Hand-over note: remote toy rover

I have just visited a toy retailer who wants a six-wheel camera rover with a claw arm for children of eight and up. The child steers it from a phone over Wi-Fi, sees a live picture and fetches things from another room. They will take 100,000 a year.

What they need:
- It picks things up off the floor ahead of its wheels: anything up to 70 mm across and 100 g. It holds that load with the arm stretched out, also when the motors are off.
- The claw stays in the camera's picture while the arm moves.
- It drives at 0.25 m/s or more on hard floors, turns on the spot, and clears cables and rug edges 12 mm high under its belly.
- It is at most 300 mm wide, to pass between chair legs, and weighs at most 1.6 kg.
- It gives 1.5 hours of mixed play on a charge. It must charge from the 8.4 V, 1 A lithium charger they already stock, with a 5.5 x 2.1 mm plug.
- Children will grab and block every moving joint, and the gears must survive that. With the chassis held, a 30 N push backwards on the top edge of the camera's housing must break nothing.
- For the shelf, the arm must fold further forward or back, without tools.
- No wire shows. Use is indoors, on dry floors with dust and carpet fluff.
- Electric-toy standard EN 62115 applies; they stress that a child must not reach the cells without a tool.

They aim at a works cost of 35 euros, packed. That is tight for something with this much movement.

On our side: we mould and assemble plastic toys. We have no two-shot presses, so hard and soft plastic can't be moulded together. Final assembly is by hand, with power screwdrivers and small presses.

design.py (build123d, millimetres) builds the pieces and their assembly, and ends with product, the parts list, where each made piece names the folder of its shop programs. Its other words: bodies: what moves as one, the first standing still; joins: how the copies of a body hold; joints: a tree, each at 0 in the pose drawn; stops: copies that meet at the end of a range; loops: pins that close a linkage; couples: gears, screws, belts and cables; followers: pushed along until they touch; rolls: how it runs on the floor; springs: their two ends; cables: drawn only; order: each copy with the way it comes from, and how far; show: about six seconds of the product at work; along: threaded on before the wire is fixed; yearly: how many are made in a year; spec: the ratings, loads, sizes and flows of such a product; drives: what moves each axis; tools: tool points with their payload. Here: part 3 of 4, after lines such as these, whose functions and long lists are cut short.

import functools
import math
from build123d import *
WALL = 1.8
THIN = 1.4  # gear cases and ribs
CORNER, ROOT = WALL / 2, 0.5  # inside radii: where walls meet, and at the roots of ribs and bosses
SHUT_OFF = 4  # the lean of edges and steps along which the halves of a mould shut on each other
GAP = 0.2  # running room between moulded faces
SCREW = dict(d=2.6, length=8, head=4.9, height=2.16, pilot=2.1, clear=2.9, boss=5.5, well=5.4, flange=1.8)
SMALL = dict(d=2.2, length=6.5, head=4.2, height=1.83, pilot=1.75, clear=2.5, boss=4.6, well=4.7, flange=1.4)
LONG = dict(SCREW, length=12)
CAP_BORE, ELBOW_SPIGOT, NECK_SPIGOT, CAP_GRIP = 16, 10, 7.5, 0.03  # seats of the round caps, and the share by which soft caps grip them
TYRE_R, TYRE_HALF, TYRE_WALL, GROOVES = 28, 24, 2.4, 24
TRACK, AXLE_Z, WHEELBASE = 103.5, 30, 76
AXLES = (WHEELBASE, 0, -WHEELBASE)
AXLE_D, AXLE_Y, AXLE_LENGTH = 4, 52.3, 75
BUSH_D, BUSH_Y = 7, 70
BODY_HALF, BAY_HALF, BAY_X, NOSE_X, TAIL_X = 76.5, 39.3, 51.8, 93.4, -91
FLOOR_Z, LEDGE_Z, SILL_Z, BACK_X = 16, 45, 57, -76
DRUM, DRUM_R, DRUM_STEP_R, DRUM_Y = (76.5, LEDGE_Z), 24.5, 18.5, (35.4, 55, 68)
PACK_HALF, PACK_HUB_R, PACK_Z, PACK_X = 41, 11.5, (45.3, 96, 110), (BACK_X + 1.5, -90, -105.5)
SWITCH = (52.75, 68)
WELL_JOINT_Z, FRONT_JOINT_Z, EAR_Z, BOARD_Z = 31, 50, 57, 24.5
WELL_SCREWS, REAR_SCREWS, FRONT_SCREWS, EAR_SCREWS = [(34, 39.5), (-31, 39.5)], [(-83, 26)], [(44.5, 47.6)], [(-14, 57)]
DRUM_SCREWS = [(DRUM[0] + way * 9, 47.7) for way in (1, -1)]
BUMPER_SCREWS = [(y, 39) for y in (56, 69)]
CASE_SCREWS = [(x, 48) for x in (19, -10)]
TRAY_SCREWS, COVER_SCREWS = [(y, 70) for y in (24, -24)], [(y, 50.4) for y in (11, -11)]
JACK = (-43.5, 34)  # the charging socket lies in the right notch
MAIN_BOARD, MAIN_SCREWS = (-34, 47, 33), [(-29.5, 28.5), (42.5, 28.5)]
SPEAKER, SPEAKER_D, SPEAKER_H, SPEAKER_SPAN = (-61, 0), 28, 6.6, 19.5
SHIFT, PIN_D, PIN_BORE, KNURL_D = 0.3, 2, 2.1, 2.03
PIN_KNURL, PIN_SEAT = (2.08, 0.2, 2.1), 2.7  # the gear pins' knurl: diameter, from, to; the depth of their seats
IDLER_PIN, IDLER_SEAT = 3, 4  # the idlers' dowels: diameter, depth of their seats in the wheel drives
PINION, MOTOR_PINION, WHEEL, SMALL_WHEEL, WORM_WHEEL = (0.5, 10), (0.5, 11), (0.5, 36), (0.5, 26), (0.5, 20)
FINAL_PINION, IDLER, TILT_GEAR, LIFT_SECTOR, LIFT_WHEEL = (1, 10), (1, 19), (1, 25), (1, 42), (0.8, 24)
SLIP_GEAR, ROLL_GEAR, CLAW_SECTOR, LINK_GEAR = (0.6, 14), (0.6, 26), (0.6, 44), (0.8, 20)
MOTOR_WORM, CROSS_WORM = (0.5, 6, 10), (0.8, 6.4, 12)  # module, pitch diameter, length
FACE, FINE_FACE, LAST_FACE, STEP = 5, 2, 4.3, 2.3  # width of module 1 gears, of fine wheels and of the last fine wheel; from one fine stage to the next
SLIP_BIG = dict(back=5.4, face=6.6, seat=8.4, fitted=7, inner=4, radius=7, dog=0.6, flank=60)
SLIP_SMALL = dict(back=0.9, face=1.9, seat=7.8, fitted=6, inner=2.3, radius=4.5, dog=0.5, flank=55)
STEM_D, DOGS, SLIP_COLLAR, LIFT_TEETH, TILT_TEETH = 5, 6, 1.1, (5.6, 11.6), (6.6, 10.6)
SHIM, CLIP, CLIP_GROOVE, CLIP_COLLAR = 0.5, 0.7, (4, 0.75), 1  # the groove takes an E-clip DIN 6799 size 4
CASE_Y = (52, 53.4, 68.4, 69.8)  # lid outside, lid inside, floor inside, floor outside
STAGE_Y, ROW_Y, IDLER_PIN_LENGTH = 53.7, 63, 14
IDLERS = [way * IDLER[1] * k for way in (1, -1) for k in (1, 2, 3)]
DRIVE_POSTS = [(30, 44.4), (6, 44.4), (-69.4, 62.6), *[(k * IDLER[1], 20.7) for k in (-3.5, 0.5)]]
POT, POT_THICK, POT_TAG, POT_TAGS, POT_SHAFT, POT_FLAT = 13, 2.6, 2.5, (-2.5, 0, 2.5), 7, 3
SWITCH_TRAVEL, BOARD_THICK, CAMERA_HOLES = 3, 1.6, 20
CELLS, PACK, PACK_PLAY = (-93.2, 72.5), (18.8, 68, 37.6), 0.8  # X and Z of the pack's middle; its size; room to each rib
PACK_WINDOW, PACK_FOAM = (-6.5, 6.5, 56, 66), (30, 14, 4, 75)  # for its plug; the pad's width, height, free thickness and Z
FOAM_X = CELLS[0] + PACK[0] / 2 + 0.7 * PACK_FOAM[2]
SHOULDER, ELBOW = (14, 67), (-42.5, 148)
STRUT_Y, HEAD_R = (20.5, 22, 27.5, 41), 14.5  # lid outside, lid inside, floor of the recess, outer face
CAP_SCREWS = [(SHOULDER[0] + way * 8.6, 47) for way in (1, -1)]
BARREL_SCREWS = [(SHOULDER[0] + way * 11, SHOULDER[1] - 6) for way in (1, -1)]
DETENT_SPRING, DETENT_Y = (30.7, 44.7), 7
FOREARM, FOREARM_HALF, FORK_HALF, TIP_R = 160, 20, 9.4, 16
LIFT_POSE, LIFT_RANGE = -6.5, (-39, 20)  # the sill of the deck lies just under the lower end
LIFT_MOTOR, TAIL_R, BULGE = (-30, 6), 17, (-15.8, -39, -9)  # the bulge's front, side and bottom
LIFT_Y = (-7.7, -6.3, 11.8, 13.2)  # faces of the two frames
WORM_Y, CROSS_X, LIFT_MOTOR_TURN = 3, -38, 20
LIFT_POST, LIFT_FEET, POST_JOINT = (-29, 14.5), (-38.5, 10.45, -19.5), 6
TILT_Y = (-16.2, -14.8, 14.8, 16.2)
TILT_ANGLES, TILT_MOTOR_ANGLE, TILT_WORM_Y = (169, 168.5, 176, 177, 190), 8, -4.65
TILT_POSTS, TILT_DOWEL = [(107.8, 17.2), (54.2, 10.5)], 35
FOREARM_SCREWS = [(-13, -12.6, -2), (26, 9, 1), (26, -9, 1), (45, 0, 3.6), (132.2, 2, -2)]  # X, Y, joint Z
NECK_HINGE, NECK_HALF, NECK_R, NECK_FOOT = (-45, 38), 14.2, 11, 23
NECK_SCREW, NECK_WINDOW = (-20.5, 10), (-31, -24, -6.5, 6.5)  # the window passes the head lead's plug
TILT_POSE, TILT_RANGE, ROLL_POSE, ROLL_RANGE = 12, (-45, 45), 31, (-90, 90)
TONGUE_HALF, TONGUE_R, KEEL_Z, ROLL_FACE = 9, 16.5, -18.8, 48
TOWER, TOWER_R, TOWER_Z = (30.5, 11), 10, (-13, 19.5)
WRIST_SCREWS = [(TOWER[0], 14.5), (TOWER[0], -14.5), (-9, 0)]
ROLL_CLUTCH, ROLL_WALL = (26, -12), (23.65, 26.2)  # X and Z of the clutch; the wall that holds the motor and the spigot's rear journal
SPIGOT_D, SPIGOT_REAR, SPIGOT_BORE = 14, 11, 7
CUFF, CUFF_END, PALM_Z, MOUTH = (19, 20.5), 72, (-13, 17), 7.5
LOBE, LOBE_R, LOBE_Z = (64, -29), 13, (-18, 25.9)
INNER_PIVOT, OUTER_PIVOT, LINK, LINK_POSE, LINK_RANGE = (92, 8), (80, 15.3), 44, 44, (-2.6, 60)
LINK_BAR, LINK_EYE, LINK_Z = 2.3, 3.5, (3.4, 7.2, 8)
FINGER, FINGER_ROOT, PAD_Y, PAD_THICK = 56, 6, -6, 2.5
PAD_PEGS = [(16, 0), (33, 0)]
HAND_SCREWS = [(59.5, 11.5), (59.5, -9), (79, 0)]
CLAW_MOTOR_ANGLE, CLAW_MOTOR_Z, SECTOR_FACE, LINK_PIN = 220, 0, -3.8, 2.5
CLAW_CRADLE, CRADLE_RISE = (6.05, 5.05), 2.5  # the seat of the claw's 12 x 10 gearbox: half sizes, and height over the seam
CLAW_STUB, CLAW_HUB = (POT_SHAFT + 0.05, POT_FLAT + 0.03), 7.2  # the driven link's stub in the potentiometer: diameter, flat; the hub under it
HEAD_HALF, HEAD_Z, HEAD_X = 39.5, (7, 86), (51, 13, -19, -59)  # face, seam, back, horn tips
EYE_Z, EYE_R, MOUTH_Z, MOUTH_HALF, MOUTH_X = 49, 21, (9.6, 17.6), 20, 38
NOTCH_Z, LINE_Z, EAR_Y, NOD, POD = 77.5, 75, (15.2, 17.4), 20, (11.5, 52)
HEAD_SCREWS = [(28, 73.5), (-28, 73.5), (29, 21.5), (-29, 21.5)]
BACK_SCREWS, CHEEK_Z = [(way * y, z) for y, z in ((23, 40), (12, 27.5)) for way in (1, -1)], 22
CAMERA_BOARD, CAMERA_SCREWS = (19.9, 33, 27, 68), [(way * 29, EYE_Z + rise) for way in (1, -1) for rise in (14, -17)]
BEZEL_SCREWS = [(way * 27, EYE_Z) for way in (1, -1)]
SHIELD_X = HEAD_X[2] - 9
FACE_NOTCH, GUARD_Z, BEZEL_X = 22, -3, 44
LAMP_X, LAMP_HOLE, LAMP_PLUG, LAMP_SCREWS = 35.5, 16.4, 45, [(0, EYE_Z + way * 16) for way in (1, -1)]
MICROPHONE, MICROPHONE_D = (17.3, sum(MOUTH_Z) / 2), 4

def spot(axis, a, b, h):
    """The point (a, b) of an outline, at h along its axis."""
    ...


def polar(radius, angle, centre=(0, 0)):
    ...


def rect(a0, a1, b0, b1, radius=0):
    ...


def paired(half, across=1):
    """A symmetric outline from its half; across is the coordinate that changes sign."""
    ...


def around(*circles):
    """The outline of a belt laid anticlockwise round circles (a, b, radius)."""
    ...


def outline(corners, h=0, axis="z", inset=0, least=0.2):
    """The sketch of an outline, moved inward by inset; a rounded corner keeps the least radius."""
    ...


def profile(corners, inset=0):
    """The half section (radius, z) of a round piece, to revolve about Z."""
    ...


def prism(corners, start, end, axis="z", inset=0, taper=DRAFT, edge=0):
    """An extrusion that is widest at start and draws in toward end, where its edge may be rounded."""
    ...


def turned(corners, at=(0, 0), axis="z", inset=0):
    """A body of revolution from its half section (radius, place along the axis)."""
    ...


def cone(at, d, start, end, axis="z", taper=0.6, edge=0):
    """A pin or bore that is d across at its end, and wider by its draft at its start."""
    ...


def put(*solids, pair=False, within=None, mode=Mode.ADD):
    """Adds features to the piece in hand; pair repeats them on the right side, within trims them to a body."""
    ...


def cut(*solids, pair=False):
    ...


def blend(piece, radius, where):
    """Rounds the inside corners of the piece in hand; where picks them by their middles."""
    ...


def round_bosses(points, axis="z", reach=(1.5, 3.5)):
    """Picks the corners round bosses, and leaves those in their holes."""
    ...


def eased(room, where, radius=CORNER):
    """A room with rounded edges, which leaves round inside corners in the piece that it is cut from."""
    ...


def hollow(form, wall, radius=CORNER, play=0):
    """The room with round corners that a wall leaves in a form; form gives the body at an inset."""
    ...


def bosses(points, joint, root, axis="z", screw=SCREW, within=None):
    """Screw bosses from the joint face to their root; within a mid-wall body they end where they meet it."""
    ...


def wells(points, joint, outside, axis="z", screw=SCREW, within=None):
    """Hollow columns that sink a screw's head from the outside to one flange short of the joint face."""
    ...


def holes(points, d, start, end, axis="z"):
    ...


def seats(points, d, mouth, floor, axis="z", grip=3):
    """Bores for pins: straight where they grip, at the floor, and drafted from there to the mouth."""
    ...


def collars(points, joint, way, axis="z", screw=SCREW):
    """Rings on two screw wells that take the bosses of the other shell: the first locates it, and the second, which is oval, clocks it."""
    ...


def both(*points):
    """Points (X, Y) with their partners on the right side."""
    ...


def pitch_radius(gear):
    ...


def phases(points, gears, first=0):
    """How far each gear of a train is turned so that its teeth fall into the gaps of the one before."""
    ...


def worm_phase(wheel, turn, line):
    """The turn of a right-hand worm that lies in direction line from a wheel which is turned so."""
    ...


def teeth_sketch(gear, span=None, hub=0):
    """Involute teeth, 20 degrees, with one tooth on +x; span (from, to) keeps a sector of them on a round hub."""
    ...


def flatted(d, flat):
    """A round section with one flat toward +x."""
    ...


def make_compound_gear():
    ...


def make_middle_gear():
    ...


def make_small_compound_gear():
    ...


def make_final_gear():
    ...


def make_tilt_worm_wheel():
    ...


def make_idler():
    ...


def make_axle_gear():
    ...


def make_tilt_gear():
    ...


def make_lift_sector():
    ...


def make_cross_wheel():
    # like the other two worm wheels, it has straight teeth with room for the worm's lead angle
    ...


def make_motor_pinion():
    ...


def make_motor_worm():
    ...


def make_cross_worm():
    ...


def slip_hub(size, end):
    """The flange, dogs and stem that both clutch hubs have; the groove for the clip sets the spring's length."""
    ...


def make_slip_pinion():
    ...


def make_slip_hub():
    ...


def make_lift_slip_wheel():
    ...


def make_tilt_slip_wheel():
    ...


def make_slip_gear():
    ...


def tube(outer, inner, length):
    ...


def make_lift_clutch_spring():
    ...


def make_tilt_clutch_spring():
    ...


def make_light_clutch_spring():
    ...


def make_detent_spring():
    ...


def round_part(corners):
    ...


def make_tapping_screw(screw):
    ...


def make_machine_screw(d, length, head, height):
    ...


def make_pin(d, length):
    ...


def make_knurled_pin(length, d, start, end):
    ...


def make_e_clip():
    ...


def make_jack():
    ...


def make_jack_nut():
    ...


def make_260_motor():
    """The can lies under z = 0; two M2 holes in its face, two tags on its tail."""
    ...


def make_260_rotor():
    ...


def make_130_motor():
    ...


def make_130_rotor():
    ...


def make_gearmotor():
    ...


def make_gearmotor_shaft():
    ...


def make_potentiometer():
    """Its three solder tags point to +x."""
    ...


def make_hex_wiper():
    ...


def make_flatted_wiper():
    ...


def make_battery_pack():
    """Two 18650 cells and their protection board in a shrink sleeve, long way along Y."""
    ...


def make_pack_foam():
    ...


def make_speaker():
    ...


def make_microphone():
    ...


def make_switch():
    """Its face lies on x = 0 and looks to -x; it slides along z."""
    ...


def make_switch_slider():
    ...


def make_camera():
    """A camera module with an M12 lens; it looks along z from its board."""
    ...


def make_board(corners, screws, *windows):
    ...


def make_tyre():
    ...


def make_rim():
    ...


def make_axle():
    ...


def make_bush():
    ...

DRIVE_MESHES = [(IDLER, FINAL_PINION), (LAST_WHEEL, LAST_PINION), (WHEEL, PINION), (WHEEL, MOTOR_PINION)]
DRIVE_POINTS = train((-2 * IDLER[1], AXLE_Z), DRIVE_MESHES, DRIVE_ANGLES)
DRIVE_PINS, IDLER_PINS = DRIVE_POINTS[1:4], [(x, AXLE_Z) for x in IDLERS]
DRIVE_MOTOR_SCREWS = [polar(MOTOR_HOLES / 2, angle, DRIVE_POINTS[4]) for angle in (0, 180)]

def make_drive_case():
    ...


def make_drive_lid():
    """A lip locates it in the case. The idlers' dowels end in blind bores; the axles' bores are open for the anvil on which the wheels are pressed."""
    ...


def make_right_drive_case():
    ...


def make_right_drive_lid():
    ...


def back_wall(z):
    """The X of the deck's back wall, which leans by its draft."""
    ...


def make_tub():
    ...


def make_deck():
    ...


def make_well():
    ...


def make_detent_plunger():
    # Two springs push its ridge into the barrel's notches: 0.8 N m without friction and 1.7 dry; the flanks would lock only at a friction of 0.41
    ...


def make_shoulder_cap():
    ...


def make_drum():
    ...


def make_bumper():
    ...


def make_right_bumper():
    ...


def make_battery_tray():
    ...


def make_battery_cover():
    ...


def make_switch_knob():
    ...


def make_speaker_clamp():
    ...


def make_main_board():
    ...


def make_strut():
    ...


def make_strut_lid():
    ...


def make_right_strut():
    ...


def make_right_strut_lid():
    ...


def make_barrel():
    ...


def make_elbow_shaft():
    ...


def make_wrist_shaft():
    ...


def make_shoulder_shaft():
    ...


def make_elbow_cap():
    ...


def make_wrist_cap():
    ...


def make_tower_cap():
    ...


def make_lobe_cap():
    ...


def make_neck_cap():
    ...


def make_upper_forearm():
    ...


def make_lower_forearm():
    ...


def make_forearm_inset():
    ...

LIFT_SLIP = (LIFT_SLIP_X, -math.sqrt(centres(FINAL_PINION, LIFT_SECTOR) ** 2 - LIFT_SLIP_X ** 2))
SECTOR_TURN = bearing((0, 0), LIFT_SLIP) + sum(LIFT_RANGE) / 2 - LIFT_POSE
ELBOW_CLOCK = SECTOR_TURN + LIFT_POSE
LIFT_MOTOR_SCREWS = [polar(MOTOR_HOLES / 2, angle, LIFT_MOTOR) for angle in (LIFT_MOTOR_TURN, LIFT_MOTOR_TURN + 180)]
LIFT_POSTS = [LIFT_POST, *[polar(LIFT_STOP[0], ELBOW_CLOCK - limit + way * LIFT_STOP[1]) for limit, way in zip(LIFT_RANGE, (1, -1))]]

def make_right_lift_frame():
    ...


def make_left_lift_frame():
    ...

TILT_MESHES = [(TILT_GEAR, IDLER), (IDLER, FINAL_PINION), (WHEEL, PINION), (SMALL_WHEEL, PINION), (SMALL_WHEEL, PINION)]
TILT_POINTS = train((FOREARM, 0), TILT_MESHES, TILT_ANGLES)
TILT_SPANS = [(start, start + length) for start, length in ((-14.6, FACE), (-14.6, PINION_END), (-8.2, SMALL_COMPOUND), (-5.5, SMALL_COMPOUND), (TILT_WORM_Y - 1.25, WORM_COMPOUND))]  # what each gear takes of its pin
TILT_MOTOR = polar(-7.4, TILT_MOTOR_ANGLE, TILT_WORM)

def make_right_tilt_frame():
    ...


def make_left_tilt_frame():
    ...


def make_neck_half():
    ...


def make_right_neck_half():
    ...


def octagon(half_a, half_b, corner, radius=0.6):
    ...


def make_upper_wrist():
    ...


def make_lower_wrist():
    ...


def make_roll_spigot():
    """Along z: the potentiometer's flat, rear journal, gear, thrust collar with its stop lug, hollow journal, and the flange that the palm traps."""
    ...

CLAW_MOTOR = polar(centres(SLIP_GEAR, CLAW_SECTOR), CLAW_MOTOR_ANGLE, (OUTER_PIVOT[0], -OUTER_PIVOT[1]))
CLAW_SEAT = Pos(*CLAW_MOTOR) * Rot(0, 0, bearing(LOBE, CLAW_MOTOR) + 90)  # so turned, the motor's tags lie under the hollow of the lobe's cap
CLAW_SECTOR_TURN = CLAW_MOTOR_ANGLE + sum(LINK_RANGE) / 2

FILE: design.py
@functools.cache
def palm_body(way, inset):
    cuff, top = ROLL_FACE + 0.4, PALM_Z[way > 0]
    with BuildPart() as body:
        put(prism(octagon(CUFF[0] + 0.4, CUFF[1], 9.4), 40, 80, "x", inset, 0) & prism(rect(cuff, CUFF_END + 6, -CUFF[0], CUFF[0]), 0, way * 25, inset=inset, taper=0.7)
            & prism([(40, -30), (40, 30), (CUFF_END - 7, 30), (CUFF_END + 5, 8), (CUFF_END + 5, -8), (CUFF_END - 7, -30)], -30, 30, "y", inset, 0))
        if way > 0:
            put(prism(paired([(96.5, 0, 20), (104.5, 16.5, 7), (98.5, 32, 7), (CUFF_END - 2, 24.2, 7)]), 0, top - inset, inset=inset, taper=1, edge=6.4 - inset))
        else:
            put(prism(paired([(99, 0, 30), (104.5, 16, 2), (99, 31.8, 2), (CUFF_END - 2, 24.2, 7)]), 0, top + inset, inset=inset, taper=1, edge=1 * (not inset)))
            put(turned([(0, -5), (14.7, -5), (14.5, top + 0.5), (12.5, -18.4, 1 * (not inset)), (0, -18.4)], (CUFF_END - 3, 0), inset=inset))
        lobe = [(0, -5), (LOBE_R + 0.05, -5), (LOBE_R - 0.25, LOBE_Z[1] - 5, 2), (LOBE_R - 2.2, LOBE_Z[1], 1), (0, LOBE_Z[1])] if way > 0 else [(0, 5), (LOBE_R + 0.05, 5), (LOBE_R - 0.3, LOBE_Z[0]), (0, LOBE_Z[0])]
        put(turned(lobe, LOBE, inset=inset) & prism(rect(40, 90, -50, 0), 0, way * 30, taper=0))
        put(prism([(57, -12), (57, -27), (72, -33), (80.5, -26), (80.5, -12)], 0, way * (11.5 - inset), inset=inset))
    return body.part.solid()


def palm_mouth(way):
    return prism(rect(82.1, 130, -70, 70), 0, way * MOUTH, taper=SHUT_OFF)


def sector_room():
    return cone((OUTER_PIVOT[0], -OUTER_PIVOT[1]), 2 * pitch_radius(CLAW_SECTOR) + 2.2, 0, -MOUTH, taper=SHUT_OFF)

def palm_shell(way):
    add(palm_body(way, 0))
    cut(hollow(functools.partial(palm_body, way), WALL, 0.8))
    inside, face = palm_body(way, WALL / 2), ROLL_FACE
    cut(palm_mouth(way))
    put(prism(rect(face + 4.15, face + 5.7, -20, 20), way * 22, 0, taper=0.5), *[prism(rect(face + 1.5, face + 5, y - 0.8, y + 0.8), way * 22, 0, taper=0.5) for y in (-9.5, 9.5)], within=inside)
    cut(*holes([(0, 0)], SPIGOT_D + 0.04, face, face + 2.4, "x"), *holes([(0, 0)], 9, face + 3, face + 7, "x"), prism(rect(face + 2.17, face + 4.22, -8.64, 8.64), 0, way * 11.1, taper=0.6))
    pivots = both(INNER_PIVOT, OUTER_PIVOT)
    ends = [MOUTH - 0.15] * 3 + [MOUTH - 0.15 + (POT_THICK + 0.5) * (way > 0)]
    put(*[cone(at, 5.4, way * 20, way * end) for at, end in zip(pivots, ends)], within=inside)
    cut(*seats(pivots, LINK_PIN + 0.16, MOUTH - 1, 14.5, grip=2.5) if way > 0 else seats(pivots, LINK_PIN - 0.04, 0.5 - MOUTH, -12, grip=2.9))


def make_upper_palm():
    with BuildPart() as shell:
        palm_shell(1)
        inside, top = palm_body(1, WALL / 2), LOBE_Z[1]
        put(prism(paired([(86, 14, 2), (76.8, 19.5, 2)]), PALM_Z[1] - 1, PALM_Z[1] + 0.7, taper=20))
        put(*[prism(rib, top, 11, taper=0.6).moved(CLAW_SEAT) for rib in (rect(-3, -1.4, -8.4, 16), rect(1.4, 3, -8.4, 16), rect(-11.4, 11.4, -0.8, 0.8))], within=inside)
        # a rib on each side keeps the potentiometer's case from turning, and a web from each to the boss keeps it on its stub
        for side, start in ((1, -5), (-1, 0)):
            rib = prism(rect(start, 5, side * (POT / 2 - 0.06), side * (POT / 2 + THIN)), 20, MOUTH, taper=0.5)
            web = prism(rect(0, 1.2, side * 2, side * (POT / 2 + 0.5)), 20, MOUTH + POT_THICK + 0.35, taper=0.5)
            put(*[solid.moved(Pos(OUTER_PIVOT[0], -OUTER_PIVOT[1])) for solid in (rib, web)], within=inside)
        cut(prism(rect(-6.3, 6.3, -5.3, 5.3), 0, 9.6, taper=0.6).moved(CLAW_SEAT), prism(rect(-6.18, 6.18, -5.18, 5.18, 2.5), 9, top - WALL + 0.05, taper=0.6).moved(CLAW_SEAT), cone(LOBE, CAP_BORE, top, top - WALL - 0.05, taper=0))
        bosses(HAND_SCREWS, 0, 25, screw=SMALL, within=inside)
    return shell.part


def make_lower_palm():
    with BuildPart() as shell:
        palm_shell(-1)
        inside, (a, b) = palm_body(-1, WALL / 2), CLAW_CRADLE
        wells(HAND_SCREWS, 0, -21, screw=SMALL, within=inside)
        collars(HAND_SCREWS[1:], 0, 1, screw=SMALL)
        # four ribs carry the gearbox and rise round it, to take the tooth force next to the pinion
        ribs = [prism(rib, LOBE_Z[0], CRADLE_RISE, taper=0.5).moved(CLAW_SEAT) for side in (1, -1) for rib in (rect(side * 5.4, side * 12.2, -THIN / 2, THIN / 2), rect(side * 3.4, side * (3.4 + THIN), 4.1, 16))]
        put(*ribs, within=inside)
        put(*ribs, within=cone(LOBE, 2 * (LOBE_R - WALL - 0.3), CLAW_MOTOR_Z - 1, CRADLE_RISE))
        cut(prism(rect(-a, a, -b, b), CLAW_MOTOR_Z - 0.05, CRADLE_RISE, taper=-0.5).moved(CLAW_SEAT), prism(rect(-a, a, -b, b), CRADLE_RISE - 1, CRADLE_RISE, taper=-30).moved(CLAW_SEAT))
        cut(sector_room() & prism(rect(60, 100, -45, -14), 1, -9, taper=0), cone(LOBE, CAP_BORE, LOBE_Z[0], LOBE_Z[0] + WALL + 1, taper=0))
    return shell.part


def link_windows():
    gap = LINK_Z[0]
    return [prism(rect(10.5, LINK - 15, -gap, gap, 0.5), 4, -4, "y"), prism(rect(LINK - 12.5, LINK + 6, -gap - 0.14, gap + 0.14, 0.5), 4, -4, "y")]


def link_frame(seam=0):
    """Two bars with an eye at each end, joined by the hub and one rung; the finger lies between their outer eyes."""
    _, bar, eye = LINK_Z
    for way in (1, -1):
        put(prism(rect(0, LINK, -LINK_BAR, LINK_BAR), seam, way * bar), *[cone((x, 0), 2 * LINK_EYE - 0.2, seam, way * bar) for x in (0, LINK)], cone((LINK, 0), 5.4, seam, way * eye))
    cut(*link_windows(), *holes([(LINK, 0)], LINK_PIN - 0.04, -eye, eye))


def link_bore():
    cut(*holes([(0, 0)], LINK_PIN + 0.1, -12, 12))


def make_outer_link():
    with BuildPart() as link:
        link_frame()
        link_bore()
    return link.part


def inner_link(turn):
    middle = -90 - sum(LINK_RANGE) / 2 - turn
    with BuildPart() as link:
        link_frame()
        extrude(teeth_sketch(LINK_GEAR, (middle - 50, middle + 50), 3).moved(Pos(0, 0, -1.9) * Rot(0, 0, turn)), 3.8, dir=(0, 0, 1))
        link_bore()
    return link.part


def make_inner_link():
    return inner_link(0)


def make_right_inner_link():
    """Fitted turned over, its teeth stand half a pitch from its partner's."""
    return inner_link(180 / LINK_GEAR[1])


def make_driven_link():
    bar = LINK_Z[1]
    with BuildPart() as link:
        link_frame(SECTOR_FACE)
        extrude(teeth_sketch(CLAW_SECTOR, (-42, 42), 3).moved(Pos(0, 0, -bar) * Rot(0, 0, CLAW_SECTOR_TURN)), bar + SECTOR_FACE, dir=(0, 0, 1))
        put(cone((0, 0), CLAW_HUB, SECTOR_FACE, bar))
        extrude(flatted(*CLAW_STUB).moved(Pos(0, 0, bar)), POT_THICK + 0.4, dir=(0, 0, 1))
        chamfer(link.faces().sort_by(Axis.Z)[-1].edges(), 0.4)
        cut(*seats([(0, 0)], LINK_PIN + 0.1, 12, SECTOR_FACE), *holes([(0, 0)], LINK_PIN + 0.1, -12, SECTOR_FACE))
    return link.part


FINGER_PINS = [(0, 0), (OUTER_PIVOT[0] - INNER_PIVOT[0], OUTER_PIVOT[1] - INNER_PIVOT[1])]
FINGER_FACE = paired([(FINGER + 0.4, 3.3, 3.2), (FINGER_ROOT - 4, 11.5)])


def finger_web(inset=0):
    """The plate that the pivot eyes stand on, before it is cut to its outline."""
    return prism(rect(-20, 20, -2.4, 2.4), PAD_Y + PAD_THICK, 12, "y", inset, 3.2)


def make_finger():
    base = PAD_Y + PAD_THICK
    back = lambda drop: prism([(FINGER_ROOT + 2, 9.5 - drop), (FINGER + 1, base + 1.9 - drop), (FINGER + 1, 20), (0, 20), (0, 9.5 - drop)], -20, 20, taper=0)
    front = lambda inset: prism(rect(FINGER_ROOT + inset, 80, -20, 20), base, 12, "y")
    with BuildPart() as finger:
        put(prism(FINGER_FACE, base, 9.6, "y", taper=11) & front(0))
        cut(back(0), (prism(FINGER_FACE, base, 2, "y", 1.7, 11) + prism(rect(FINGER_ROOT, 26, -5, 5), 1.9, 8, "y", taper=11) & front(1.7)) - back(2.7))
        cut(prism([(FINGER_ROOT + 4, -5.4, 0.5), (FINGER - 12, 0, 0.3), (FINGER_ROOT + 4, 5.4, 0.5)], 10, -3, "y", taper=0) & back(1.1))
        put(prism(around((*FINGER_PINS[0], 3), (FINGER_ROOT - 1.2, -0.5, 2), (FINGER_ROOT - 1.2, 6.5, 2), (*FINGER_PINS[1], 3)), -3, 3, taper=0) & finger_web(), *[cone(at, 5.8, -LINK_Z[0] + 0.15, LINK_Z[0] - 0.15, taper=0) for at in FINGER_PINS])
        put(*[cone(at, 5, 8, base, "y") - back(2) for at in PAD_PEGS])
        cut(*holes(FINGER_PINS, LINK_PIN + 0.1, -5, 5), *seats(PAD_PEGS, 2.5, base, base + 4.6, "y", 2.5))
    return finger.part


def make_finger_pad():
    with BuildPart() as pad:
        put(prism(paired([(FINGER + 2, 3.6, 3.5), (FINGER_ROOT, 11.2, 0.8)]), PAD_Y + PAD_THICK, PAD_Y, "y", taper=2, edge=0.5))
        put(*[cone(at, 2.2, PAD_Y + 1, PAD_Y + PAD_THICK + 4, "y", 0, 0.4) for at in PAD_PEGS])
    return pad.part


def make_finger_pin():
    eye = LINK_Z[2]
    return round_part([(0, -eye), (1, -eye), (LINK_PIN / 2, 0.3 - eye), (LINK_PIN / 2, eye), (2.1, eye), (2.1, eye + 1, 0.4), (0, eye + 1)])


# ======== Head

HEAD_SECTION = paired([(HEAD_HALF - 10, HEAD_Z[0], 5), (HEAD_HALF, HEAD_Z[0] + 11, 6), (HEAD_HALF, HEAD_Z[1] - 6.5, 4.5), (HEAD_HALF - 6.5, HEAD_Z[1], 4.5)], 0)


@functools.cache
def face_body(inset):
    """A loft from the seam to the front, along which the sides, the chin and, most of all, the brow draw in."""
    front, seam = HEAD_X[:2]
    sections = []
    for k in range(13):
        t = k / 12
        run = t * (2 - t) - 0.05 * t * t * (1 - t)
        side, top = 0.9 * run + 7.1 * t ** 4, 3 * run + 14 * t ** 3
        corners = [(math.copysign(abs(a) - side * (1 if abs(a) == HEAD_HALF else 0.7), a), b - top * (1 if b == HEAD_Z[1] else 0.85) if b > 45 else b + side * (0.9 if b == HEAD_Z[0] else 0.65), r) for a, b, r in HEAD_SECTION]
        sections.append(outline(corners, seam + run * (front - seam - inset), "x", inset * (1 - 0.6 * t ** 4)).outer_wire())
    return Solid.make_loft(sections)


def chin_notch():
    """It passes the neck, and its end stops the head's nod."""
    return prism(rect(-NECK_HALF - 1.2, NECK_HALF + 1.2, -20, 10.5, 0.5), HEAD_X[1], FACE_NOTCH, "x", taper=SHUT_OFF)


def make_face():
    front, seam = HEAD_X[:2]
    low, high = MOUTH_Z
    mouth = paired([(MOUTH_HALF + 5, 2), (MOUTH_HALF + 4, low), (MOUTH_HALF - 0.5, high, 2)], 0)
    inside = face_body(WALL / 2)
    with BuildPart() as face:
        add(face_body(0))
        cut(face_body(WALL) - prism(mouth, front + 1, MOUTH_X - WALL, "x", -WALL))
        cut(prism(mouth, front + 1, MOUTH_X, "x"))
        put(prism(rect(-MOUTH_HALF - 4.8, MOUTH_HALF + 4.8, low - 2.05, low, 0.5), MOUTH_X - 1, front - 2.5, "x"), prism(rect(-MOUTH_HALF - 5.2, MOUTH_HALF + 5.2, low - 2.35, low - 1), FACE_NOTCH + 1, MOUTH_X - 0.5, "x"))
        put(cone((0, EYE_Z), 2 * EYE_R + 3, front - 1, BEZEL_X, "x"))
        blend(face, CORNER, lambda at: at.Z > EYE_Z - EYE_R - 3)
        blend(face, ROOT, lambda at: at.X < MOUTH_X - 1 and abs(at.Y) < 1)
        put(cone(MICROPHONE, MICROPHONE_D + 2, MOUTH_X - 1, MOUTH_X - WALL - 2, "x"))
        cut(cone(MICROPHONE, MICROPHONE_D + 0.1, MOUTH_X - 5, MOUTH_X - WALL, "x"), *holes([MICROPHONE], 1.2, MOUTH_X - 3, MOUTH_X, "x"))
        bosses(HEAD_SCREWS, seam + 7, front, "x", within=inside)
        bosses(CAMERA_SCREWS, CAMERA_BOARD[0] + BOARD_THICK, front, "x", SMALL, inside)
        bosses(BEZEL_SCREWS, BEZEL_X - 3.7, front, "x", SMALL, inside)
        blend(face, ROOT, round_bosses([*HEAD_SCREWS, *CAMERA_SCREWS, *BEZEL_SCREWS], "x"))
        cut(turned([(0, front + 1), (EYE_R + 1.6, front + 1), (EYE_R, front - 0.8), (EYE_R - 0.2, BEZEL_X - 0.5), (0, BEZEL_X - 0.5)], (0, EYE_Z), "x"), prism(rect(-14, 14, low + 1.8, high - 1.8, 1), MOUTH_X + 0.5, MOUTH_X - 3, "x"))
        cut(chin_notch())
    return face.part


@functools.cache
def head_body(inset):
    _, seam, back, tips = HEAD_X
    side = [(seam + 5, -5), (seam + 5, 95), (tips + 6, 95), (tips, 80, 5), (tips + 2, 62, 5), (back, 52, 5), (back, 15, 4), (back + 12, -5)]
    notch = paired([(2, 11, 4), (tips - 5, 18.5)])
    with BuildPart() as body:
        put(prism(HEAD_SECTION, seam, tips - 1, "x", inset, 1.2) & prism(side, -50, 50, "y", inset, 0))
        cut(prism(notch, 100, 0, inset=-inset, taper=0) & prism([(10, 100), (10, NOTCH_Z + 0.3 - inset), (back + inset, NOTCH_Z - inset), (back + inset, 0), (-80, 0), (-80, 100)], -50, 50, "y", taper=0))
        cut(cone(POD, 20.6 + 2 * inset, tips - 1, back + inset, "x"), pair=True)
    return body.part.solid()


def head_openings():
    """The way in for the cheeks of the hinge, the room for its caps under the raised floor, and the window under the vents."""
    _, seam, back, _ = HEAD_X
    return [prism(rect(-EAR_Y[1] - 0.4, EAR_Y[1] + 0.4, -30, CHEEK_Z + 0.9, 1), back - 5, seam + 1, "x", taper=0.5), prism(rect(-36, 36, -30, NECK_R + 0.6), back - 1, 8.5, "x"),
            prism(rect(-9.5, 9.5, 66, NOTCH_Z + 3), back - 2, -3, "x", taper=SHUT_OFF)]


def make_head_shell():
    _, seam, back, tips = HEAD_X
    with BuildPart() as shell:
        add(head_body(0))
        blend(shell, ROOT, lambda at: at.Z > POD[1] + 10)
        cut(eased(head_body(WALL), lambda at: at.X < seam - 1))
        inside = head_body(WALL / 2) + prism(rect(-34, 34, 15, 79), seam - 1, seam + 8, "x")
        put(*[turned([(0, seam + 7), (3.9, seam + 7), (4.1, seam - 3), (4.6, seam - 4), (4.6 + 0.01 * (seam - tips), tips), (0, tips)], at, "x") for at in HEAD_SCREWS], within=inside)
        blend(shell, ROOT, round_bosses(HEAD_SCREWS, "x", (4.7, 5.5)))
        cut(*[turned([(0, seam + 8), (1.45, seam + 8), (1.45, seam + 7 - SCREW["flange"]), (2.7, seam + 7 - SCREW["flange"]), (2.85, seam - 5), (3.1, seam - 5.5), (3.1 + 0.009 * (seam - tips), tips - 1), (0, tips - 1)], at, "x") for at in HEAD_SCREWS])
        # a raised floor closes the underside over the caps of the hinge; the openings are cut up to it
        put(prism(rect(EAR_Y[1], 36, HEAD_Z[0] + 1, NECK_R + 0.6 + WALL), back + 1, 8.5 + WALL, "x"), pair=True, within=inside)
        cut(*head_openings(), *holes(BACK_SCREWS, SCREW["clear"], back - 4, back + 4, "x"))
        cut(Solid.extrude(outline([(HEAD_HALF - 0.35, LINE_Z), (HEAD_HALF + 0.5, LINE_Z - 0.9), (HEAD_HALF + 0.5, LINE_Z + 0.9)], seam + 1, "x"), (tips - seam - 2, -1.55, 0)), pair=True)
        cut(prism([(tips + 1.1, LINE_Z), (tips, LINE_Z + 0.9), (tips, LINE_Z - 0.9)], -45, 45, "y", taper=0))
    return shell.part


def vents():
    return [prism(rect(x - 1, x + 1, -7, 7, 0.9), NOTCH_Z + 3, NOTCH_Z - (0.3 if x > HEAD_X[2] else -0.9)) for x in range(-42, -1, 5)]


def head_fork(inset=0):
    """The room between the cheeks of the hinge."""
    return prism(rect(-EAR_Y[0] - 0.12, EAR_Y[0] + 0.12, -20, CHEEK_Z + 1), NECK_R + 1, SHIELD_X + WALL, "x", inset, 0.6)


def make_head_back():
    _, seam, back, tips = HEAD_X
    root, face, pods = back - 0.05, SHIELD_X, [(way * POD[0], POD[1]) for way in (1, -1)]
    shield = lambda least: paired([(EAR_Y[1] - 0.2, 12.5), (EAR_Y[1] - 0.2, CHEEK_Z - 0.6), (27, 30, max(2, least)), (27, 46, max(2, least)), (13, 47, 1), (13, NOTCH_Z + 1.9, least)], 0)
    pod = [(0, root), (10.1, root), (9.85, back - 15, 0.8), (8.7, back - 15.3), (8.5, back - 24, 1.8), (0, back - 24)]
    with BuildPart() as cover:
        put(prism(shield(0.5), root, face, "x", taper=3, edge=0.8), prism(rect(-13, 13, 66, NOTCH_Z + 1.9, 1), root, back - 27, "x", edge=0.8), *[turned(pod, at, "x") for at in pods])
        put(prism(rect(25, 33, 31, 45, 1), root, root - 2.6, "x", taper=4), pair=True)
        put(prism(rect(-1.7, 1.7, 33, 45, 1.6), face + 0.3, face - 1.6, "x", taper=20))
        cut(prism(shield(WALL + 1.6), root, face + WALL, "x", WALL, 3, CORNER), prism(rect(-13, 13, 66, NOTCH_Z + 1.9, WALL + 1.4), root, back - 27 + WALL, "x", WALL, edge=CORNER),
            *[turned([(0, root), (10.1 - WALL, root), (9.9 - WALL, back - 13.3, CORNER), (8.7 - WALL, back - 14), (8.5 - WALL, back - 24 + WALL, CORNER), (0, back - 24 + WALL)], at, "x") for at in pods])
        # the vent panel lies in the notch between the horns
        put(prism([(1.6, NOTCH_Z + 0.35), (root - 1, NOTCH_Z + 0.1), (root - 1, NOTCH_Z + 1.85), (1.6, NOTCH_Z + 1.85)], -20, 20, "y", taper=0) & prism(paired([(1.6, 10.7, 4), (root - 1, 13)]), 70, 90, taper=0))
        cut(*vents())
        # the shield's side walls run on as the cheeks of the hinge; a hood closes them to a channel, and its edge stops the head's backward tilt
        put(prism(around((0, 0, NECK_R), (root - 1, CHEEK_Z - 1.5, 1.5), (face + 1.4, CHEEK_Z - 1, 1), (face + 1.4, 12.6, 1)), EAR_Y[0] - 1, EAR_Y[1], "y", taper=0),
            turned([(6.2, EAR_Y[1] - 0.5), (NECK_SPIGOT, EAR_Y[1] - 0.5), (NECK_SPIGOT, EAR_Y[1] + 2.3), (7.2, EAR_Y[1] + 2.6), (6.3, EAR_Y[1] + 2.6)], axis="y"), pair=True)
        cut(head_fork())
        put(prism([(face + 0.2, 15), (face + 0.2, 12.9), (-13.6, -1.4), (-13.6, GUARD_Z), (-11.5, GUARD_Z), (-11.5, 0), (face + 1.6, 15)], -EAR_Y[0] - 1, EAR_Y[0] + 1, "y", taper=0))
        bosses(BACK_SCREWS, root, face + 0.4, "x")
        blend(cover, ROOT, lambda at: abs(at.Y) < EAR_Y[0] and at.Z < CHEEK_Z - 2 and at.X + at.Z > -12)
        blend(cover, ROOT, lambda at: abs(at.X - face) < 0.1 and at.Z > 30 or round_bosses(BACK_SCREWS[2:], "x")(at))
        cut(*holes([(0, 0)], 4.2, -25, 25, "y"))
    return cover.part


def make_bezel():
    """Along z, from the back of the eye's tube."""
    with BuildPart() as bezel:
        revolve(profile([(11, 0.4), (EYE_R - 2.5, 1), (EYE_R - 2, 2.6), (EYE_R - 0.4, 2.6, 0.4), (EYE_R - 0.3, 0), (EYE_R + 1.35, 0), (EYE_R + 1.4, -1.5), (11, -1.5)]), Axis.Z)
        put(*[prism(rect(way * 21, way * 30.2, -3.4, 3.4, 1), -3.7 - SMALL["flange"], -3.7) for way in (1, -1)],
            *[prism([(way * a, b) for a, b in ((20.4, -1.2), (22.4, -1.2), (22.7, -5.1), (20.7, -5.1))], -5, 5, "y", taper=0) & prism(rect(-30, 30, -3.3, 3.3), -5.1, -1.2) for way in (1, -1)])
        cut(*holes([(a, b - EYE_Z) for a, b in BEZEL_SCREWS], SMALL["clear"], -3, -6))
        bosses([(a, b - EYE_Z) for a, b in LAMP_SCREWS], LAMP_X + BOARD_THICK - BEZEL_X, -0.6, screw=SMALL)
    return bezel.part


def make_light_ring():
    board = LAMP_X + BOARD_THICK - BEZEL_X
    return round_part([(8.2, 0.9), (10.8, 0.9, 0.6), (10.85, -1.55), (13.3, -1.55), (13.3, -3), (13.2, board + 0.05), (12.1, board + 0.05), (12, -3.4), (8.3, -3.4)])


def make_mouth_window():
    low, high = MOUTH_Z
    with BuildPart() as window:
        put(prism(rect(-19, 19, low + 0.3, high - 0.6, 1), MOUTH_X, MOUTH_X + 1.3, "x"), prism(rect(-14, 14, low + 1.8, high - 1.8, 1), MOUTH_X + 0.5, MOUTH_X - 2, "x", 0.12))
        cut(prism(rect(-14, 14, low + 1.8, high - 1.8, 1), MOUTH_X - 2, MOUTH_X, "x", 1.3), *holes([MICROPHONE], 1.2, MOUTH_X, MOUTH_X + 2, "x"))
    return window.part


def make_camera_board():
    _, half, low, high = CAMERA_BOARD
    return make_board(rect(-half, half, low - EYE_Z, high - EYE_Z, 2), [((a, b - EYE_Z), SMALL["clear"]) for a, b in CAMERA_SCREWS], *[((0, way * CAMERA_HOLES / 2), 2.2) for way in (1, -1)])


LAMP_OUTLINE = octagon(20, 20, 10, 1)


def make_lamp_board():
    return make_board(LAMP_OUTLINE, [((a, b - EYE_Z), SMALL["clear"]) for a, b in LAMP_SCREWS], ((0, 0), LAMP_HOLE))


# ======== Places

ROVER = Pos(0, 0, TYRE_R - AXLE_Z) * Rot(0, 0, -90)
ARM = ROVER * Pos(ELBOW[0], 0, ELBOW[1]) * Rot(0, -LIFT_POSE, 0)
WRIST = ARM * Pos(FOREARM, 0, 0) * Rot(0, -TILT_POSE, 0)
HAND = WRIST * Rot(ROLL_POSE, 0, 0)
HEAD = ARM * Pos(NECK_HINGE[0], 0, NECK_HINGE[1]) * Rot(0, LIFT_POSE, 0)
SIDES = (1, -1)


def on(frame, at, h, axis="y", way=1, turn=0):
    """The place of a round piece at a point of an outline: its z runs along the axis, its x is turned in the outline's plane."""
    return frame * Plane(spot(axis, *at, h), spot(axis, *polar(1, turn), 0), spot(axis, 0, 0, way)).location


def driven(frame, points, seat, axis, way):
    """The places of screws that are driven along an axis."""
    return [on(frame, at, seat, axis, -way) for at in points]


def worm_on(wheel_plane, wheel, turn, line, size):
    """The place of a worm that lies in direction line from a wheel's centre."""
    return wheel_plane * Plane((*polar(pitch_radius(wheel) + size[1] / 2, line), 0), (*polar(-1, line), 0), (*polar(1, line + 90), 0)).location * Rot(0, 0, worm_phase(wheel, turn, line))


DRIVE_TURNS = phases(DRIVE_POINTS, DRIVE_MESHES)
WHEELS = [(side, x) for side in SIDES for x in AXLES]
LIFT_TURN = phases([(0, 0), LIFT_SLIP], [(LIFT_SECTOR, FINAL_PINION)], SECTOR_TURN)[1]
TILT_TURNS = phases(TILT_POINTS, TILT_MESHES, TILT_POSE)
ROLL_TURN = phases([(0, 0), (0, ROLL_CLUTCH[1])], [(ROLL_GEAR, SLIP_GEAR)], ROLL_POSE)[1]
CLAW_TURN = phases([(OUTER_PIVOT[0], -OUTER_PIVOT[1]), CLAW_MOTOR], [(CLAW_SECTOR, SLIP_GEAR)], CLAW_SECTOR_TURN - LINK_POSE)[1]

# the four clutches: lift, tilt, roll, claw
CLUTCHES = [on(ARM, LIFT_SLIP, WORM_Y + sum(LIFT_TEETH) / 2, "y", -1, LIFT_TURN), on(ARM, TILT_POINTS[2], TILT_SPANS[1][0], "y", 1, TILT_TURNS[2]),
            on(WRIST, (0, ROLL_CLUTCH[1]), ROLL_CLUTCH[0], "x", 1, ROLL_TURN), on(HAND, CLAW_MOTOR, CLAW_MOTOR_Z, "z", -1, CLAW_TURN)]
SPRING_SEATS, SHIM_SEATS = ([place * Pos(0, 0, size["seat"] + share * size["fitted"]) for place, size in zip(CLUTCHES, (SLIP_BIG, SLIP_BIG, SLIP_SMALL, SLIP_SMALL))] for share in (0, 1))
CROSS_SHAFT = ARM * Pos(CROSS_X, WORM_Y, LIFT_MOTOR[1])
MOTORS_260 = [*[on(ROVER, DRIVE_POINTS[4], side * CASE_Y[0], "y", side) for side in SIDES], on(ARM, LIFT_MOTOR, LIFT_Y[0], turn=LIFT_MOTOR_TURN)]
MOTOR_130 = ARM * Plane(spot("y", *TILT_MOTOR, TILT_WORM_Y), (0, 1, 0), spot("y", *polar(1, TILT_MOTOR_ANGLE), 0)).location
GEARMOTORS = [on(WRIST, (0, ROLL_CLUTCH[1]), ROLL_WALL[0], "x"), HAND * CLAW_SEAT * on(Location(), (0, 0), CLAW_MOTOR_Z, "z", -1)]
GEARMOTOR_SHAFTS = [CLUTCHES[2] * Pos(0, 0, ROLL_WALL[0] - ROLL_CLUTCH[0]), CLUTCHES[3]]
POTS = [on(ARM, (0, 0), LIFT_Y[0], "y", -1, 90), on(ARM, (FOREARM, 0), TILT_Y[2], "y", -1, 180), on(WRIST, (0, 0), ROLL_WALL[0], "x", -1, 90), HAND * Pos(OUTER_PIVOT[0], -OUTER_PIVOT[1], MOUTH + 0.3) * Rot(0, 0, 180)]
WIPERS = [on(ARM, (0, 0), LIFT_Y[0], "y", -1, SECTOR_TURN), on(ARM, (FOREARM, 0), TILT_Y[2], "y", -1, TILT_POSE), on(HAND, (0, 0), ROLL_WALL[0], "x", -1), POTS[3] * Rot(0, 0, 180 - LINK_POSE)]
FINGERS = [HAND * Rot(flip, 0, 0) * Pos(*polar(LINK, LINK_POSE, INNER_PIVOT)) for flip in (0, 180)]
SWITCH_PLACE = ROVER * Pos(TAIL_X + 3.2, *SWITCH)
JACK_PLACE = on(ROVER, JACK, TAIL_X + 0.14, "x", -1)

PINS = {
    **{("drive", side): [on(ROVER, at, side * (CASE_Y[3] + 0.5), "y", -side) for at in DRIVE_PINS] for side in SIDES},
    "tilt": [on(ARM, TILT_POINTS[k], TILT_SPANS[k - 1][0] - GAP - PIN_SEAT) for k in (3, 4, 5)],
}
SCREWS = {
    "bumpers": driven(ROVER, [(side * y, z) for side in SIDES for y, z in BUMPER_SCREWS], NOSE_X - WALL - 0.08, "x", 1),
    "drives": driven(ROVER, both(*CASE_SCREWS), BOARD_Z + WALL + 0.1, "z", -1),
    "main board": driven(ROVER, both(*MAIN_SCREWS), BOARD_Z + BOARD_THICK, "z", -1),
    "speaker": driven(ROVER, [(SPEAKER[0] + way * SPEAKER_SPAN, 0) for way in SIDES], BOARD_Z + WALL, "z", -1),
    "tub": driven(ROVER, both(*WELL_SCREWS, *REAR_SCREWS), WELL_JOINT_Z - WALL, "z", 1) + driven(ROVER, both(*FRONT_SCREWS), FRONT_JOINT_Z - WALL, "z", 1),
    "drums": driven(ROVER, both(*DRUM_SCREWS), LEDGE_Z - WALL, "z", 1),
    "well": driven(ROVER, both(*EAR_SCREWS), EAR_Z - WALL, "z", 1),
    "shoulder": driven(ROVER, both(*CAP_SCREWS), SHOULDER[1] - WALL, "z", 1),
    "tray": driven(ROVER, TRAY_SCREWS, back_wall(TRAY_SCREWS[0][1] + 2) + WALL, "x", -1),
    "forearm": [on(ARM, (a, b), joint - WALL, "z", -1) for a, b, joint in FOREARM_SCREWS],
    "lift feet": driven(ARM, both(LIFT_FEET[:2]), LIFT_FEET[2] - WALL, "z", 1),
    "neck": driven(ARM, both(NECK_SCREW), NECK_FOOT - WALL, "z", 1),
    "head": driven(HEAD, HEAD_SCREWS, HEAD_X[1] + 7 - WALL, "x", 1),
    "head back": driven(HEAD, BACK_SCREWS, HEAD_X[2] + WALL, "x", -1),
}
SMALL_SCREWS = {
    **{("drive", side): driven(ROVER, DRIVE_POSTS, side * CASE_Y[0], "y", side) for side in SIDES},
    "battery": driven(ROVER, COVER_SCREWS, PACK_X[1] + THIN, "x", -1),
    "lift": driven(ARM, LIFT_POSTS, POST_JOINT + THIN, "y", -1),
    "tilt": driven(ARM, TILT_POSTS, POST_JOINT + THIN, "y", -1),
    "wrist": [*driven(WRIST, WRIST_SCREWS[:2], THIN, "z", -1), *driven(WRIST, WRIST_SCREWS[2:], -THIN, "z", 1)],
    "palm": driven(HAND, HAND_SCREWS, -THIN, "z", 1),
    "camera board": driven(HEAD, CAMERA_SCREWS, CAMERA_BOARD[0], "x", 1),
    "bezel": driven(HEAD, BEZEL_SCREWS, BEZEL_X - 3.7 - THIN, "x", 1),
    "lamp board": driven(HEAD, LAMP_SCREWS, LAMP_X, "x", 1),
}
M2_SCREWS = {
    **{("drive", side): driven(ROVER, DRIVE_MOTOR_SCREWS, side * CASE_Y[1], "y", -side) for side in SIDES},
    "lift": driven(ARM, LIFT_MOTOR_SCREWS, LIFT_Y[1], "y", -1),
}

if __name__ == "__main__":
    tyre, rim, axle, bush, axle_gear, idler = make_tyre(), make_rim(), make_axle(), make_bush(), make_axle_gear(), make_idler()

    final_gear, middle_gear, compound_gear, small_gear, pinion, motor_worm = make_final_gear(), make_middle_gear(), make_compound_gear(), make_small_compound_gear(), make_motor_pinion(), make_motor_worm()
    slip_pinion, slip_hub, slip_gear, light_spring = make_slip_pinion(), make_slip_hub(), make_slip_gear(), make_light_clutch_spring()
    motor_260, rotor_260, gearmotor, gearmotor_shaft = make_260_motor(), make_260_rotor(), make_gearmotor(), make_gearmotor_shaft()
    potentiometer, hex_wiper, flatted_wiper = make_potentiometer(), make_hex_wiper(), make_flatted_wiper()
    drum, shoulder_cap, elbow_cap, wrist_cap, tower_cap, neck_cap = make_drum(), make_shoulder_cap(), make_elbow_cap(), make_wrist_cap(), make_tower_cap(), make_neck_cap()
    finger, finger_pad, finger_pin = make_finger(), make_finger_pad(), make_finger_pin()
    screw, small_screw, long_screw = make_tapping_screw(SCREW), make_tapping_screw(SMALL), make_tapping_screw(LONG)
    m2_screw, lens_screw, shaft_screw = make_machine_screw(2, 4, 4, 1.6), make_machine_screw(2, 6, 4, 1.6), make_machine_screw(3, 8, 5.6, 2.4)
    gear_pin, slip_pin, link_pin = make_knurled_pin(18, *PIN_KNURL), make_knurled_pin(24, *PIN_KNURL), make_pin(LINK_PIN, 24)
    idler_pin, detent_spring, e_clip = make_pin(IDLER_PIN, IDLER_PIN_LENGTH), make_detent_spring(), make_e_clip()
    shim, friction_washer = tube(10, STEM_D, SHIM), tube(20, 4.4, EAR_Y[0] - NECK_HALF + 0.2)
    assembly = Compound(children=[
        ROVER * make_tub(),  # Tub-1
        ROVER * make_deck(),  # Deck-1
        ROVER * make_well(),  # Well-1
        ROVER * make_bumper(),  # Left bumper-1
        ROVER * make_right_bumper(),  # Right bumper-1
        *[ROVER * Pos(DRUM[0], 0, DRUM[1]) * Rot(0, 0, turn) * drum for turn in (0, 180)],  # Drum
        *[ROVER * Pos(SHOULDER[0], 0, SHOULDER[1]) * Rot(0, 0, turn) * shoulder_cap for turn in (0, 180)],  # Shoulder cap
        on(ROVER, SHOULDER, -50) * make_shoulder_shaft(),  # Shoulder shaft-1
        *[ROVER * Pos(SHOULDER[0], side * DETENT_Y, DETENT_SPRING[0]) * detent_spring for side in SIDES],  # Detent spring
        ROVER * Pos(SHOULDER[0], 0, SHOULDER[1]) * make_detent_plunger(),  # Detent plunger-1
        ROVER * make_battery_tray(),  # Battery tray-1
        ROVER * make_battery_cover(),  # Battery cover-1
        ROVER * Pos(CELLS[0], 0, CELLS[1]) * make_battery_pack(),  # Battery pack-1
        ROVER * Pos(FOAM_X, 0, PACK_FOAM[3]) * make_pack_foam(),  # Pack foam-1
        JACK_PLACE * make_jack(),  # Charging socket-1
        JACK_PLACE * Pos(0, 0, -WALL - 2) * make_jack_nut(),  # Socket nut-1
        SWITCH_PLACE * make_switch(),  # Power switch-1
        SWITCH_PLACE * make_switch_slider(),  # Switch slider-1
        SWITCH_PLACE * make_switch_knob(),  # Switch knob-1
        ROVER * Pos(*SPEAKER, FLOOR_Z + WALL) * make_speaker(),  # Speaker-1
        ROVER * Pos(*SPEAKER, BOARD_Z) * make_speaker_clamp(),  # Speaker clamp-1
        ROVER * Pos(0, 0, BOARD_Z) * make_main_board(),  # Main board-1
        ROVER * make_drive_case(),  # Left drive case-1
        ROVER * make_drive_lid(),  # Left drive lid-1
        ROVER * make_right_drive_case(),  # Right drive case-1
        ROVER * make_right_drive_lid(),  # Right drive lid-1
        *[on(ROVER, (x, AXLE_Z), side * TRACK, "y", side) * tyre for side, x in WHEELS],  # Tyre
        *[on(ROVER, (x, AXLE_Z), side * TRACK, "y", side) * rim for side, x in WHEELS],  # Rim
        *[on(ROVER, (x, AXLE_Z), side * AXLE_Y, "y", side) * axle for side, x in WHEELS],  # Axle
        *[on(ROVER, (x, AXLE_Z), side * BUSH_Y, "y", side) * bush for side, x in WHEELS],  # Axle bush
        *[on(ROVER, (x, AXLE_Z), side * ROW_Y, "y", side) * axle_gear for side, x in WHEELS],  # Axle gear
        *[on(ROVER, (x, AXLE_Z), side * ROW_Y, "y", side) * idler for side in SIDES for x in IDLERS],  # Idler gear
        on(ARM, TILT_POINTS[1], TILT_SPANS[0][0], turn=TILT_TURNS[1]) * idler,  # Idler gear-13
        *[on(ROVER, at, side * (ROW_Y + FACE + GAP + IDLER_SEAT), "y", -side) * idler_pin for side in SIDES for at in IDLER_PINS],  # Idler pin
        on(ARM, TILT_POINTS[1], -TILT_DOWEL / 2) * make_pin(IDLER_PIN, TILT_DOWEL),  # Tilt dowel-1
        *[on(ROVER, DRIVE_POINTS[1], side * (STAGE_Y + 2 * STEP), "y", side, DRIVE_TURNS[1]) * final_gear for side in SIDES],  # Final gear
        *[on(ROVER, DRIVE_POINTS[2], side * (STAGE_Y + STEP), "y", side, DRIVE_TURNS[2]) * middle_gear for side in SIDES],  # Middle gear
        *[on(ROVER, DRIVE_POINTS[3], side * STAGE_Y, "y", side, DRIVE_TURNS[3]) * compound_gear for side in SIDES],  # Compound gear
        *[on(ROVER, DRIVE_POINTS[4], side * STAGE_Y, "y", side, DRIVE_TURNS[4]) * pinion for side in SIDES],  # Motor pinion
        *[place * motor_260 for place in MOTORS_260],  # Motor 260
        *[place * rotor_260 for place in MOTORS_260],  # Motor 260 rotor
        ROVER * make_strut(),  # Left strut-1
        ROVER * make_strut_lid(),  # Left strut lid-1
        ROVER * make_right_strut(),  # Right strut-1
        ROVER * make_right_strut_lid(),  # Right strut lid-1
        ROVER * Pos(SHOULDER[0], 0, SHOULDER[1]) * make_barrel(),  # Barrel-1
        on(ROVER, ELBOW, 0, turn=ELBOW_CLOCK) * make_elbow_shaft(),  # Elbow shaft-1
        *[on(ROVER, ELBOW, side * STRUT_Y[3], "y", side) * shaft_screw for side in SIDES],  # Shaft screw
        *[on(ROVER, ELBOW, side * STRUT_Y[3], "y", side) * elbow_cap for side in SIDES],  # Elbow cap
        *[place * long_screw for side in SIDES for place in driven(ROVER, BARREL_SCREWS, side * (STRUT_Y[1] + WALL), "y", -side)],  # Long screw
        ARM * make_upper_forearm(),  # Upper forearm-1
        ARM * make_lower_forearm(),  # Lower forearm-1
        ARM * make_forearm_inset(),  # Forearm inset-1
        ARM * make_right_lift_frame(),  # Right lift frame-1
        ARM * make_left_lift_frame(),  # Left lift frame-1
        on(ARM, (0, 0), LIFT_Y[3] - 1.7, "y", -1, SECTOR_TURN) * make_lift_sector(),  # Lift sector-1
        CROSS_SHAFT * Pos(0, 0, -22.7) * make_knurled_pin(27, KNURL_D, 3.1, 23.9),  # Cross shaft-1
        CROSS_SHAFT * make_cross_wheel(),  # Cross wheel-1
        worm_on(on(ARM, LIFT_SLIP, WORM_Y, "y", -1), LIFT_WHEEL, LIFT_TURN, 180, CROSS_WORM) * make_cross_worm(),  # Cross worm-1
        worm_on(CROSS_SHAFT, WORM_WHEEL, 0, 0, MOTOR_WORM) * motor_worm,  # Motor worm-1
        worm_on(on(ARM, TILT_POINTS[5], TILT_WORM_Y, "y", -1), WORM_WHEEL, TILT_TURNS[5], 90 + TILT_MOTOR_ANGLE, MOTOR_WORM) * motor_worm,  # Motor worm-2
        *[place * slip_pinion for place in CLUTCHES[:2]],  # Slip pinion
        CLUTCHES[0] * make_lift_slip_wheel(),  # Lift slip wheel-1
        CLUTCHES[1] * make_tilt_slip_wheel(),  # Tilt slip wheel-1
        *[place * slip_hub for place in CLUTCHES[2:]],  # Slip hub
        *[place * slip_gear for place in CLUTCHES[2:]],  # Slip gear
        SPRING_SEATS[0] * make_lift_clutch_spring(),  # Lift clutch spring-1
        SPRING_SEATS[1] * make_tilt_clutch_spring(),  # Tilt clutch spring-1
        *[place * light_spring for place in SPRING_SEATS[2:]],  # Light clutch spring
        *[place * shim for place in SHIM_SEATS],  # Shim washer
        *[place * Pos(0, 0, SHIM) * e_clip for place in SHIM_SEATS],  # E-clip
        on(ARM, LIFT_SLIP, LIFT_Y[1] - PIN_SEAT) * slip_pin,  # Slip pin-1
        on(ARM, TILT_POINTS[2], TILT_Y[1] - PIN_SEAT) * slip_pin,  # Slip pin-2
        ARM * make_right_tilt_frame(),  # Right tilt frame-1
        ARM * make_left_tilt_frame(),  # Left tilt frame-1
        *[on(ARM, TILT_POINTS[k], TILT_SPANS[k - 1][1], "y", -1, TILT_TURNS[k]) * small_gear for k in (3, 4)],  # Small compound gear
        on(ARM, TILT_POINTS[5], TILT_SPANS[4][0], "y", 1, TILT_TURNS[5]) * make_tilt_worm_wheel(),  # Tilt worm wheel-1
        MOTOR_130 * make_130_motor(),  # Motor 130-1
        MOTOR_130 * make_130_rotor(),  # Motor 130 rotor-1
        *[place * potentiometer for place in POTS],  # Potentiometer
        *[place * hex_wiper for place in WIPERS[:2]],  # Hexagon wiper
        *[place * flatted_wiper for place in WIPERS[2:]],  # Flatted wiper
        ARM * make_neck_half(),  # Left neck-1
        ARM * make_right_neck_half(),  # Right neck-1
        on(WRIST, (0, 0), 0) * make_wrist_shaft(),  # Wrist shaft-1
        on(WRIST, (0, 0), TILT_SPANS[0][0]) * make_tilt_gear(),  # Tilt gear-1
        *[on(WRIST, (0, 0), side * (FOREARM_HALF + GAP), "y", side) * wrist_cap for side in SIDES],  # Wrist cap
        WRIST * make_upper_wrist(),  # Upper wrist-1
        WRIST * make_lower_wrist(),  # Lower wrist-1
        *[WRIST * Pos(*at, TOWER_Z[1]) * tower_cap for at in both(TOWER)],  # Tower cap
        HAND * Pos(*LOBE, LOBE_Z[1]) * tower_cap,  # Tower cap-3
        on(HAND, LOBE, LOBE_Z[0], "z", -1) * make_lobe_cap(),  # Lobe cap-1
        *[place * gearmotor for place in GEARMOTORS],  # Gearmotor
        *[place * gearmotor_shaft for place in GEARMOTOR_SHAFTS],  # Gearmotor shaft
        on(HAND, (0, 0), 0, "x") * make_roll_spigot(),  # Roll spigot-1
        HAND * make_upper_palm(),  # Upper palm-1
        HAND * make_lower_palm(),  # Lower palm-1
        *[HAND * Pos(*at, -11.5 + 0.5 * (at[1] < -10)) * link_pin for at in both(INNER_PIVOT, OUTER_PIVOT)],  # Link pin
        HAND * Pos(*INNER_PIVOT) * Rot(0, 0, LINK_POSE) * make_inner_link(),  # Left inner link-1
        HAND * Rot(180, 0, 0) * Pos(*INNER_PIVOT) * Rot(0, 0, LINK_POSE) * make_right_inner_link(),  # Right inner link-1
        HAND * Pos(*OUTER_PIVOT) * Rot(0, 0, LINK_POSE) * make_outer_link(),  # Outer link-1
        HAND * Pos(OUTER_PIVOT[0], -OUTER_PIVOT[1]) * Rot(0, 0, -LINK_POSE) * make_driven_link(),  # Driven link-1
        *[place * finger for place in FINGERS],  # Finger
        *[place * finger_pad for place in FINGERS],  # Finger pad
        *[place * Pos(*at) * Rot(flip, 0, 0) * finger_pin for place, flip in zip(FINGERS, (0, 180)) for at in FINGER_PINS],  # Finger pin
        HEAD * make_face(),  # Face-1
        HEAD * make_head_shell(),  # Head shell-1
        HEAD * make_head_back(),  # Head back-1
        on(HEAD, (0, EYE_Z), BEZEL_X, "x") * make_bezel(),  # Bezel-1
        on(HEAD, (0, EYE_Z), BEZEL_X, "x") * make_light_ring(),  # Light ring-1
        HEAD * make_mouth_window(),  # Mouth window-1
        on(HEAD, MICROPHONE, MOUTH_X - WALL, "x", -1) * make_microphone(),  # Microphone-1
        on(HEAD, (0, EYE_Z), LAMP_X, "x") * make_lamp_board(),  # Lamp board-1
        on(HEAD, (0, EYE_Z), CAMERA_BOARD[0] + BOARD_THICK, "x", -1, 180) * make_camera_board(),  # Camera board-1
        on(HEAD, (0, EYE_Z), CAMERA_BOARD[0] + BOARD_THICK, "x", 1, 90) * make_camera(),  # Camera-1
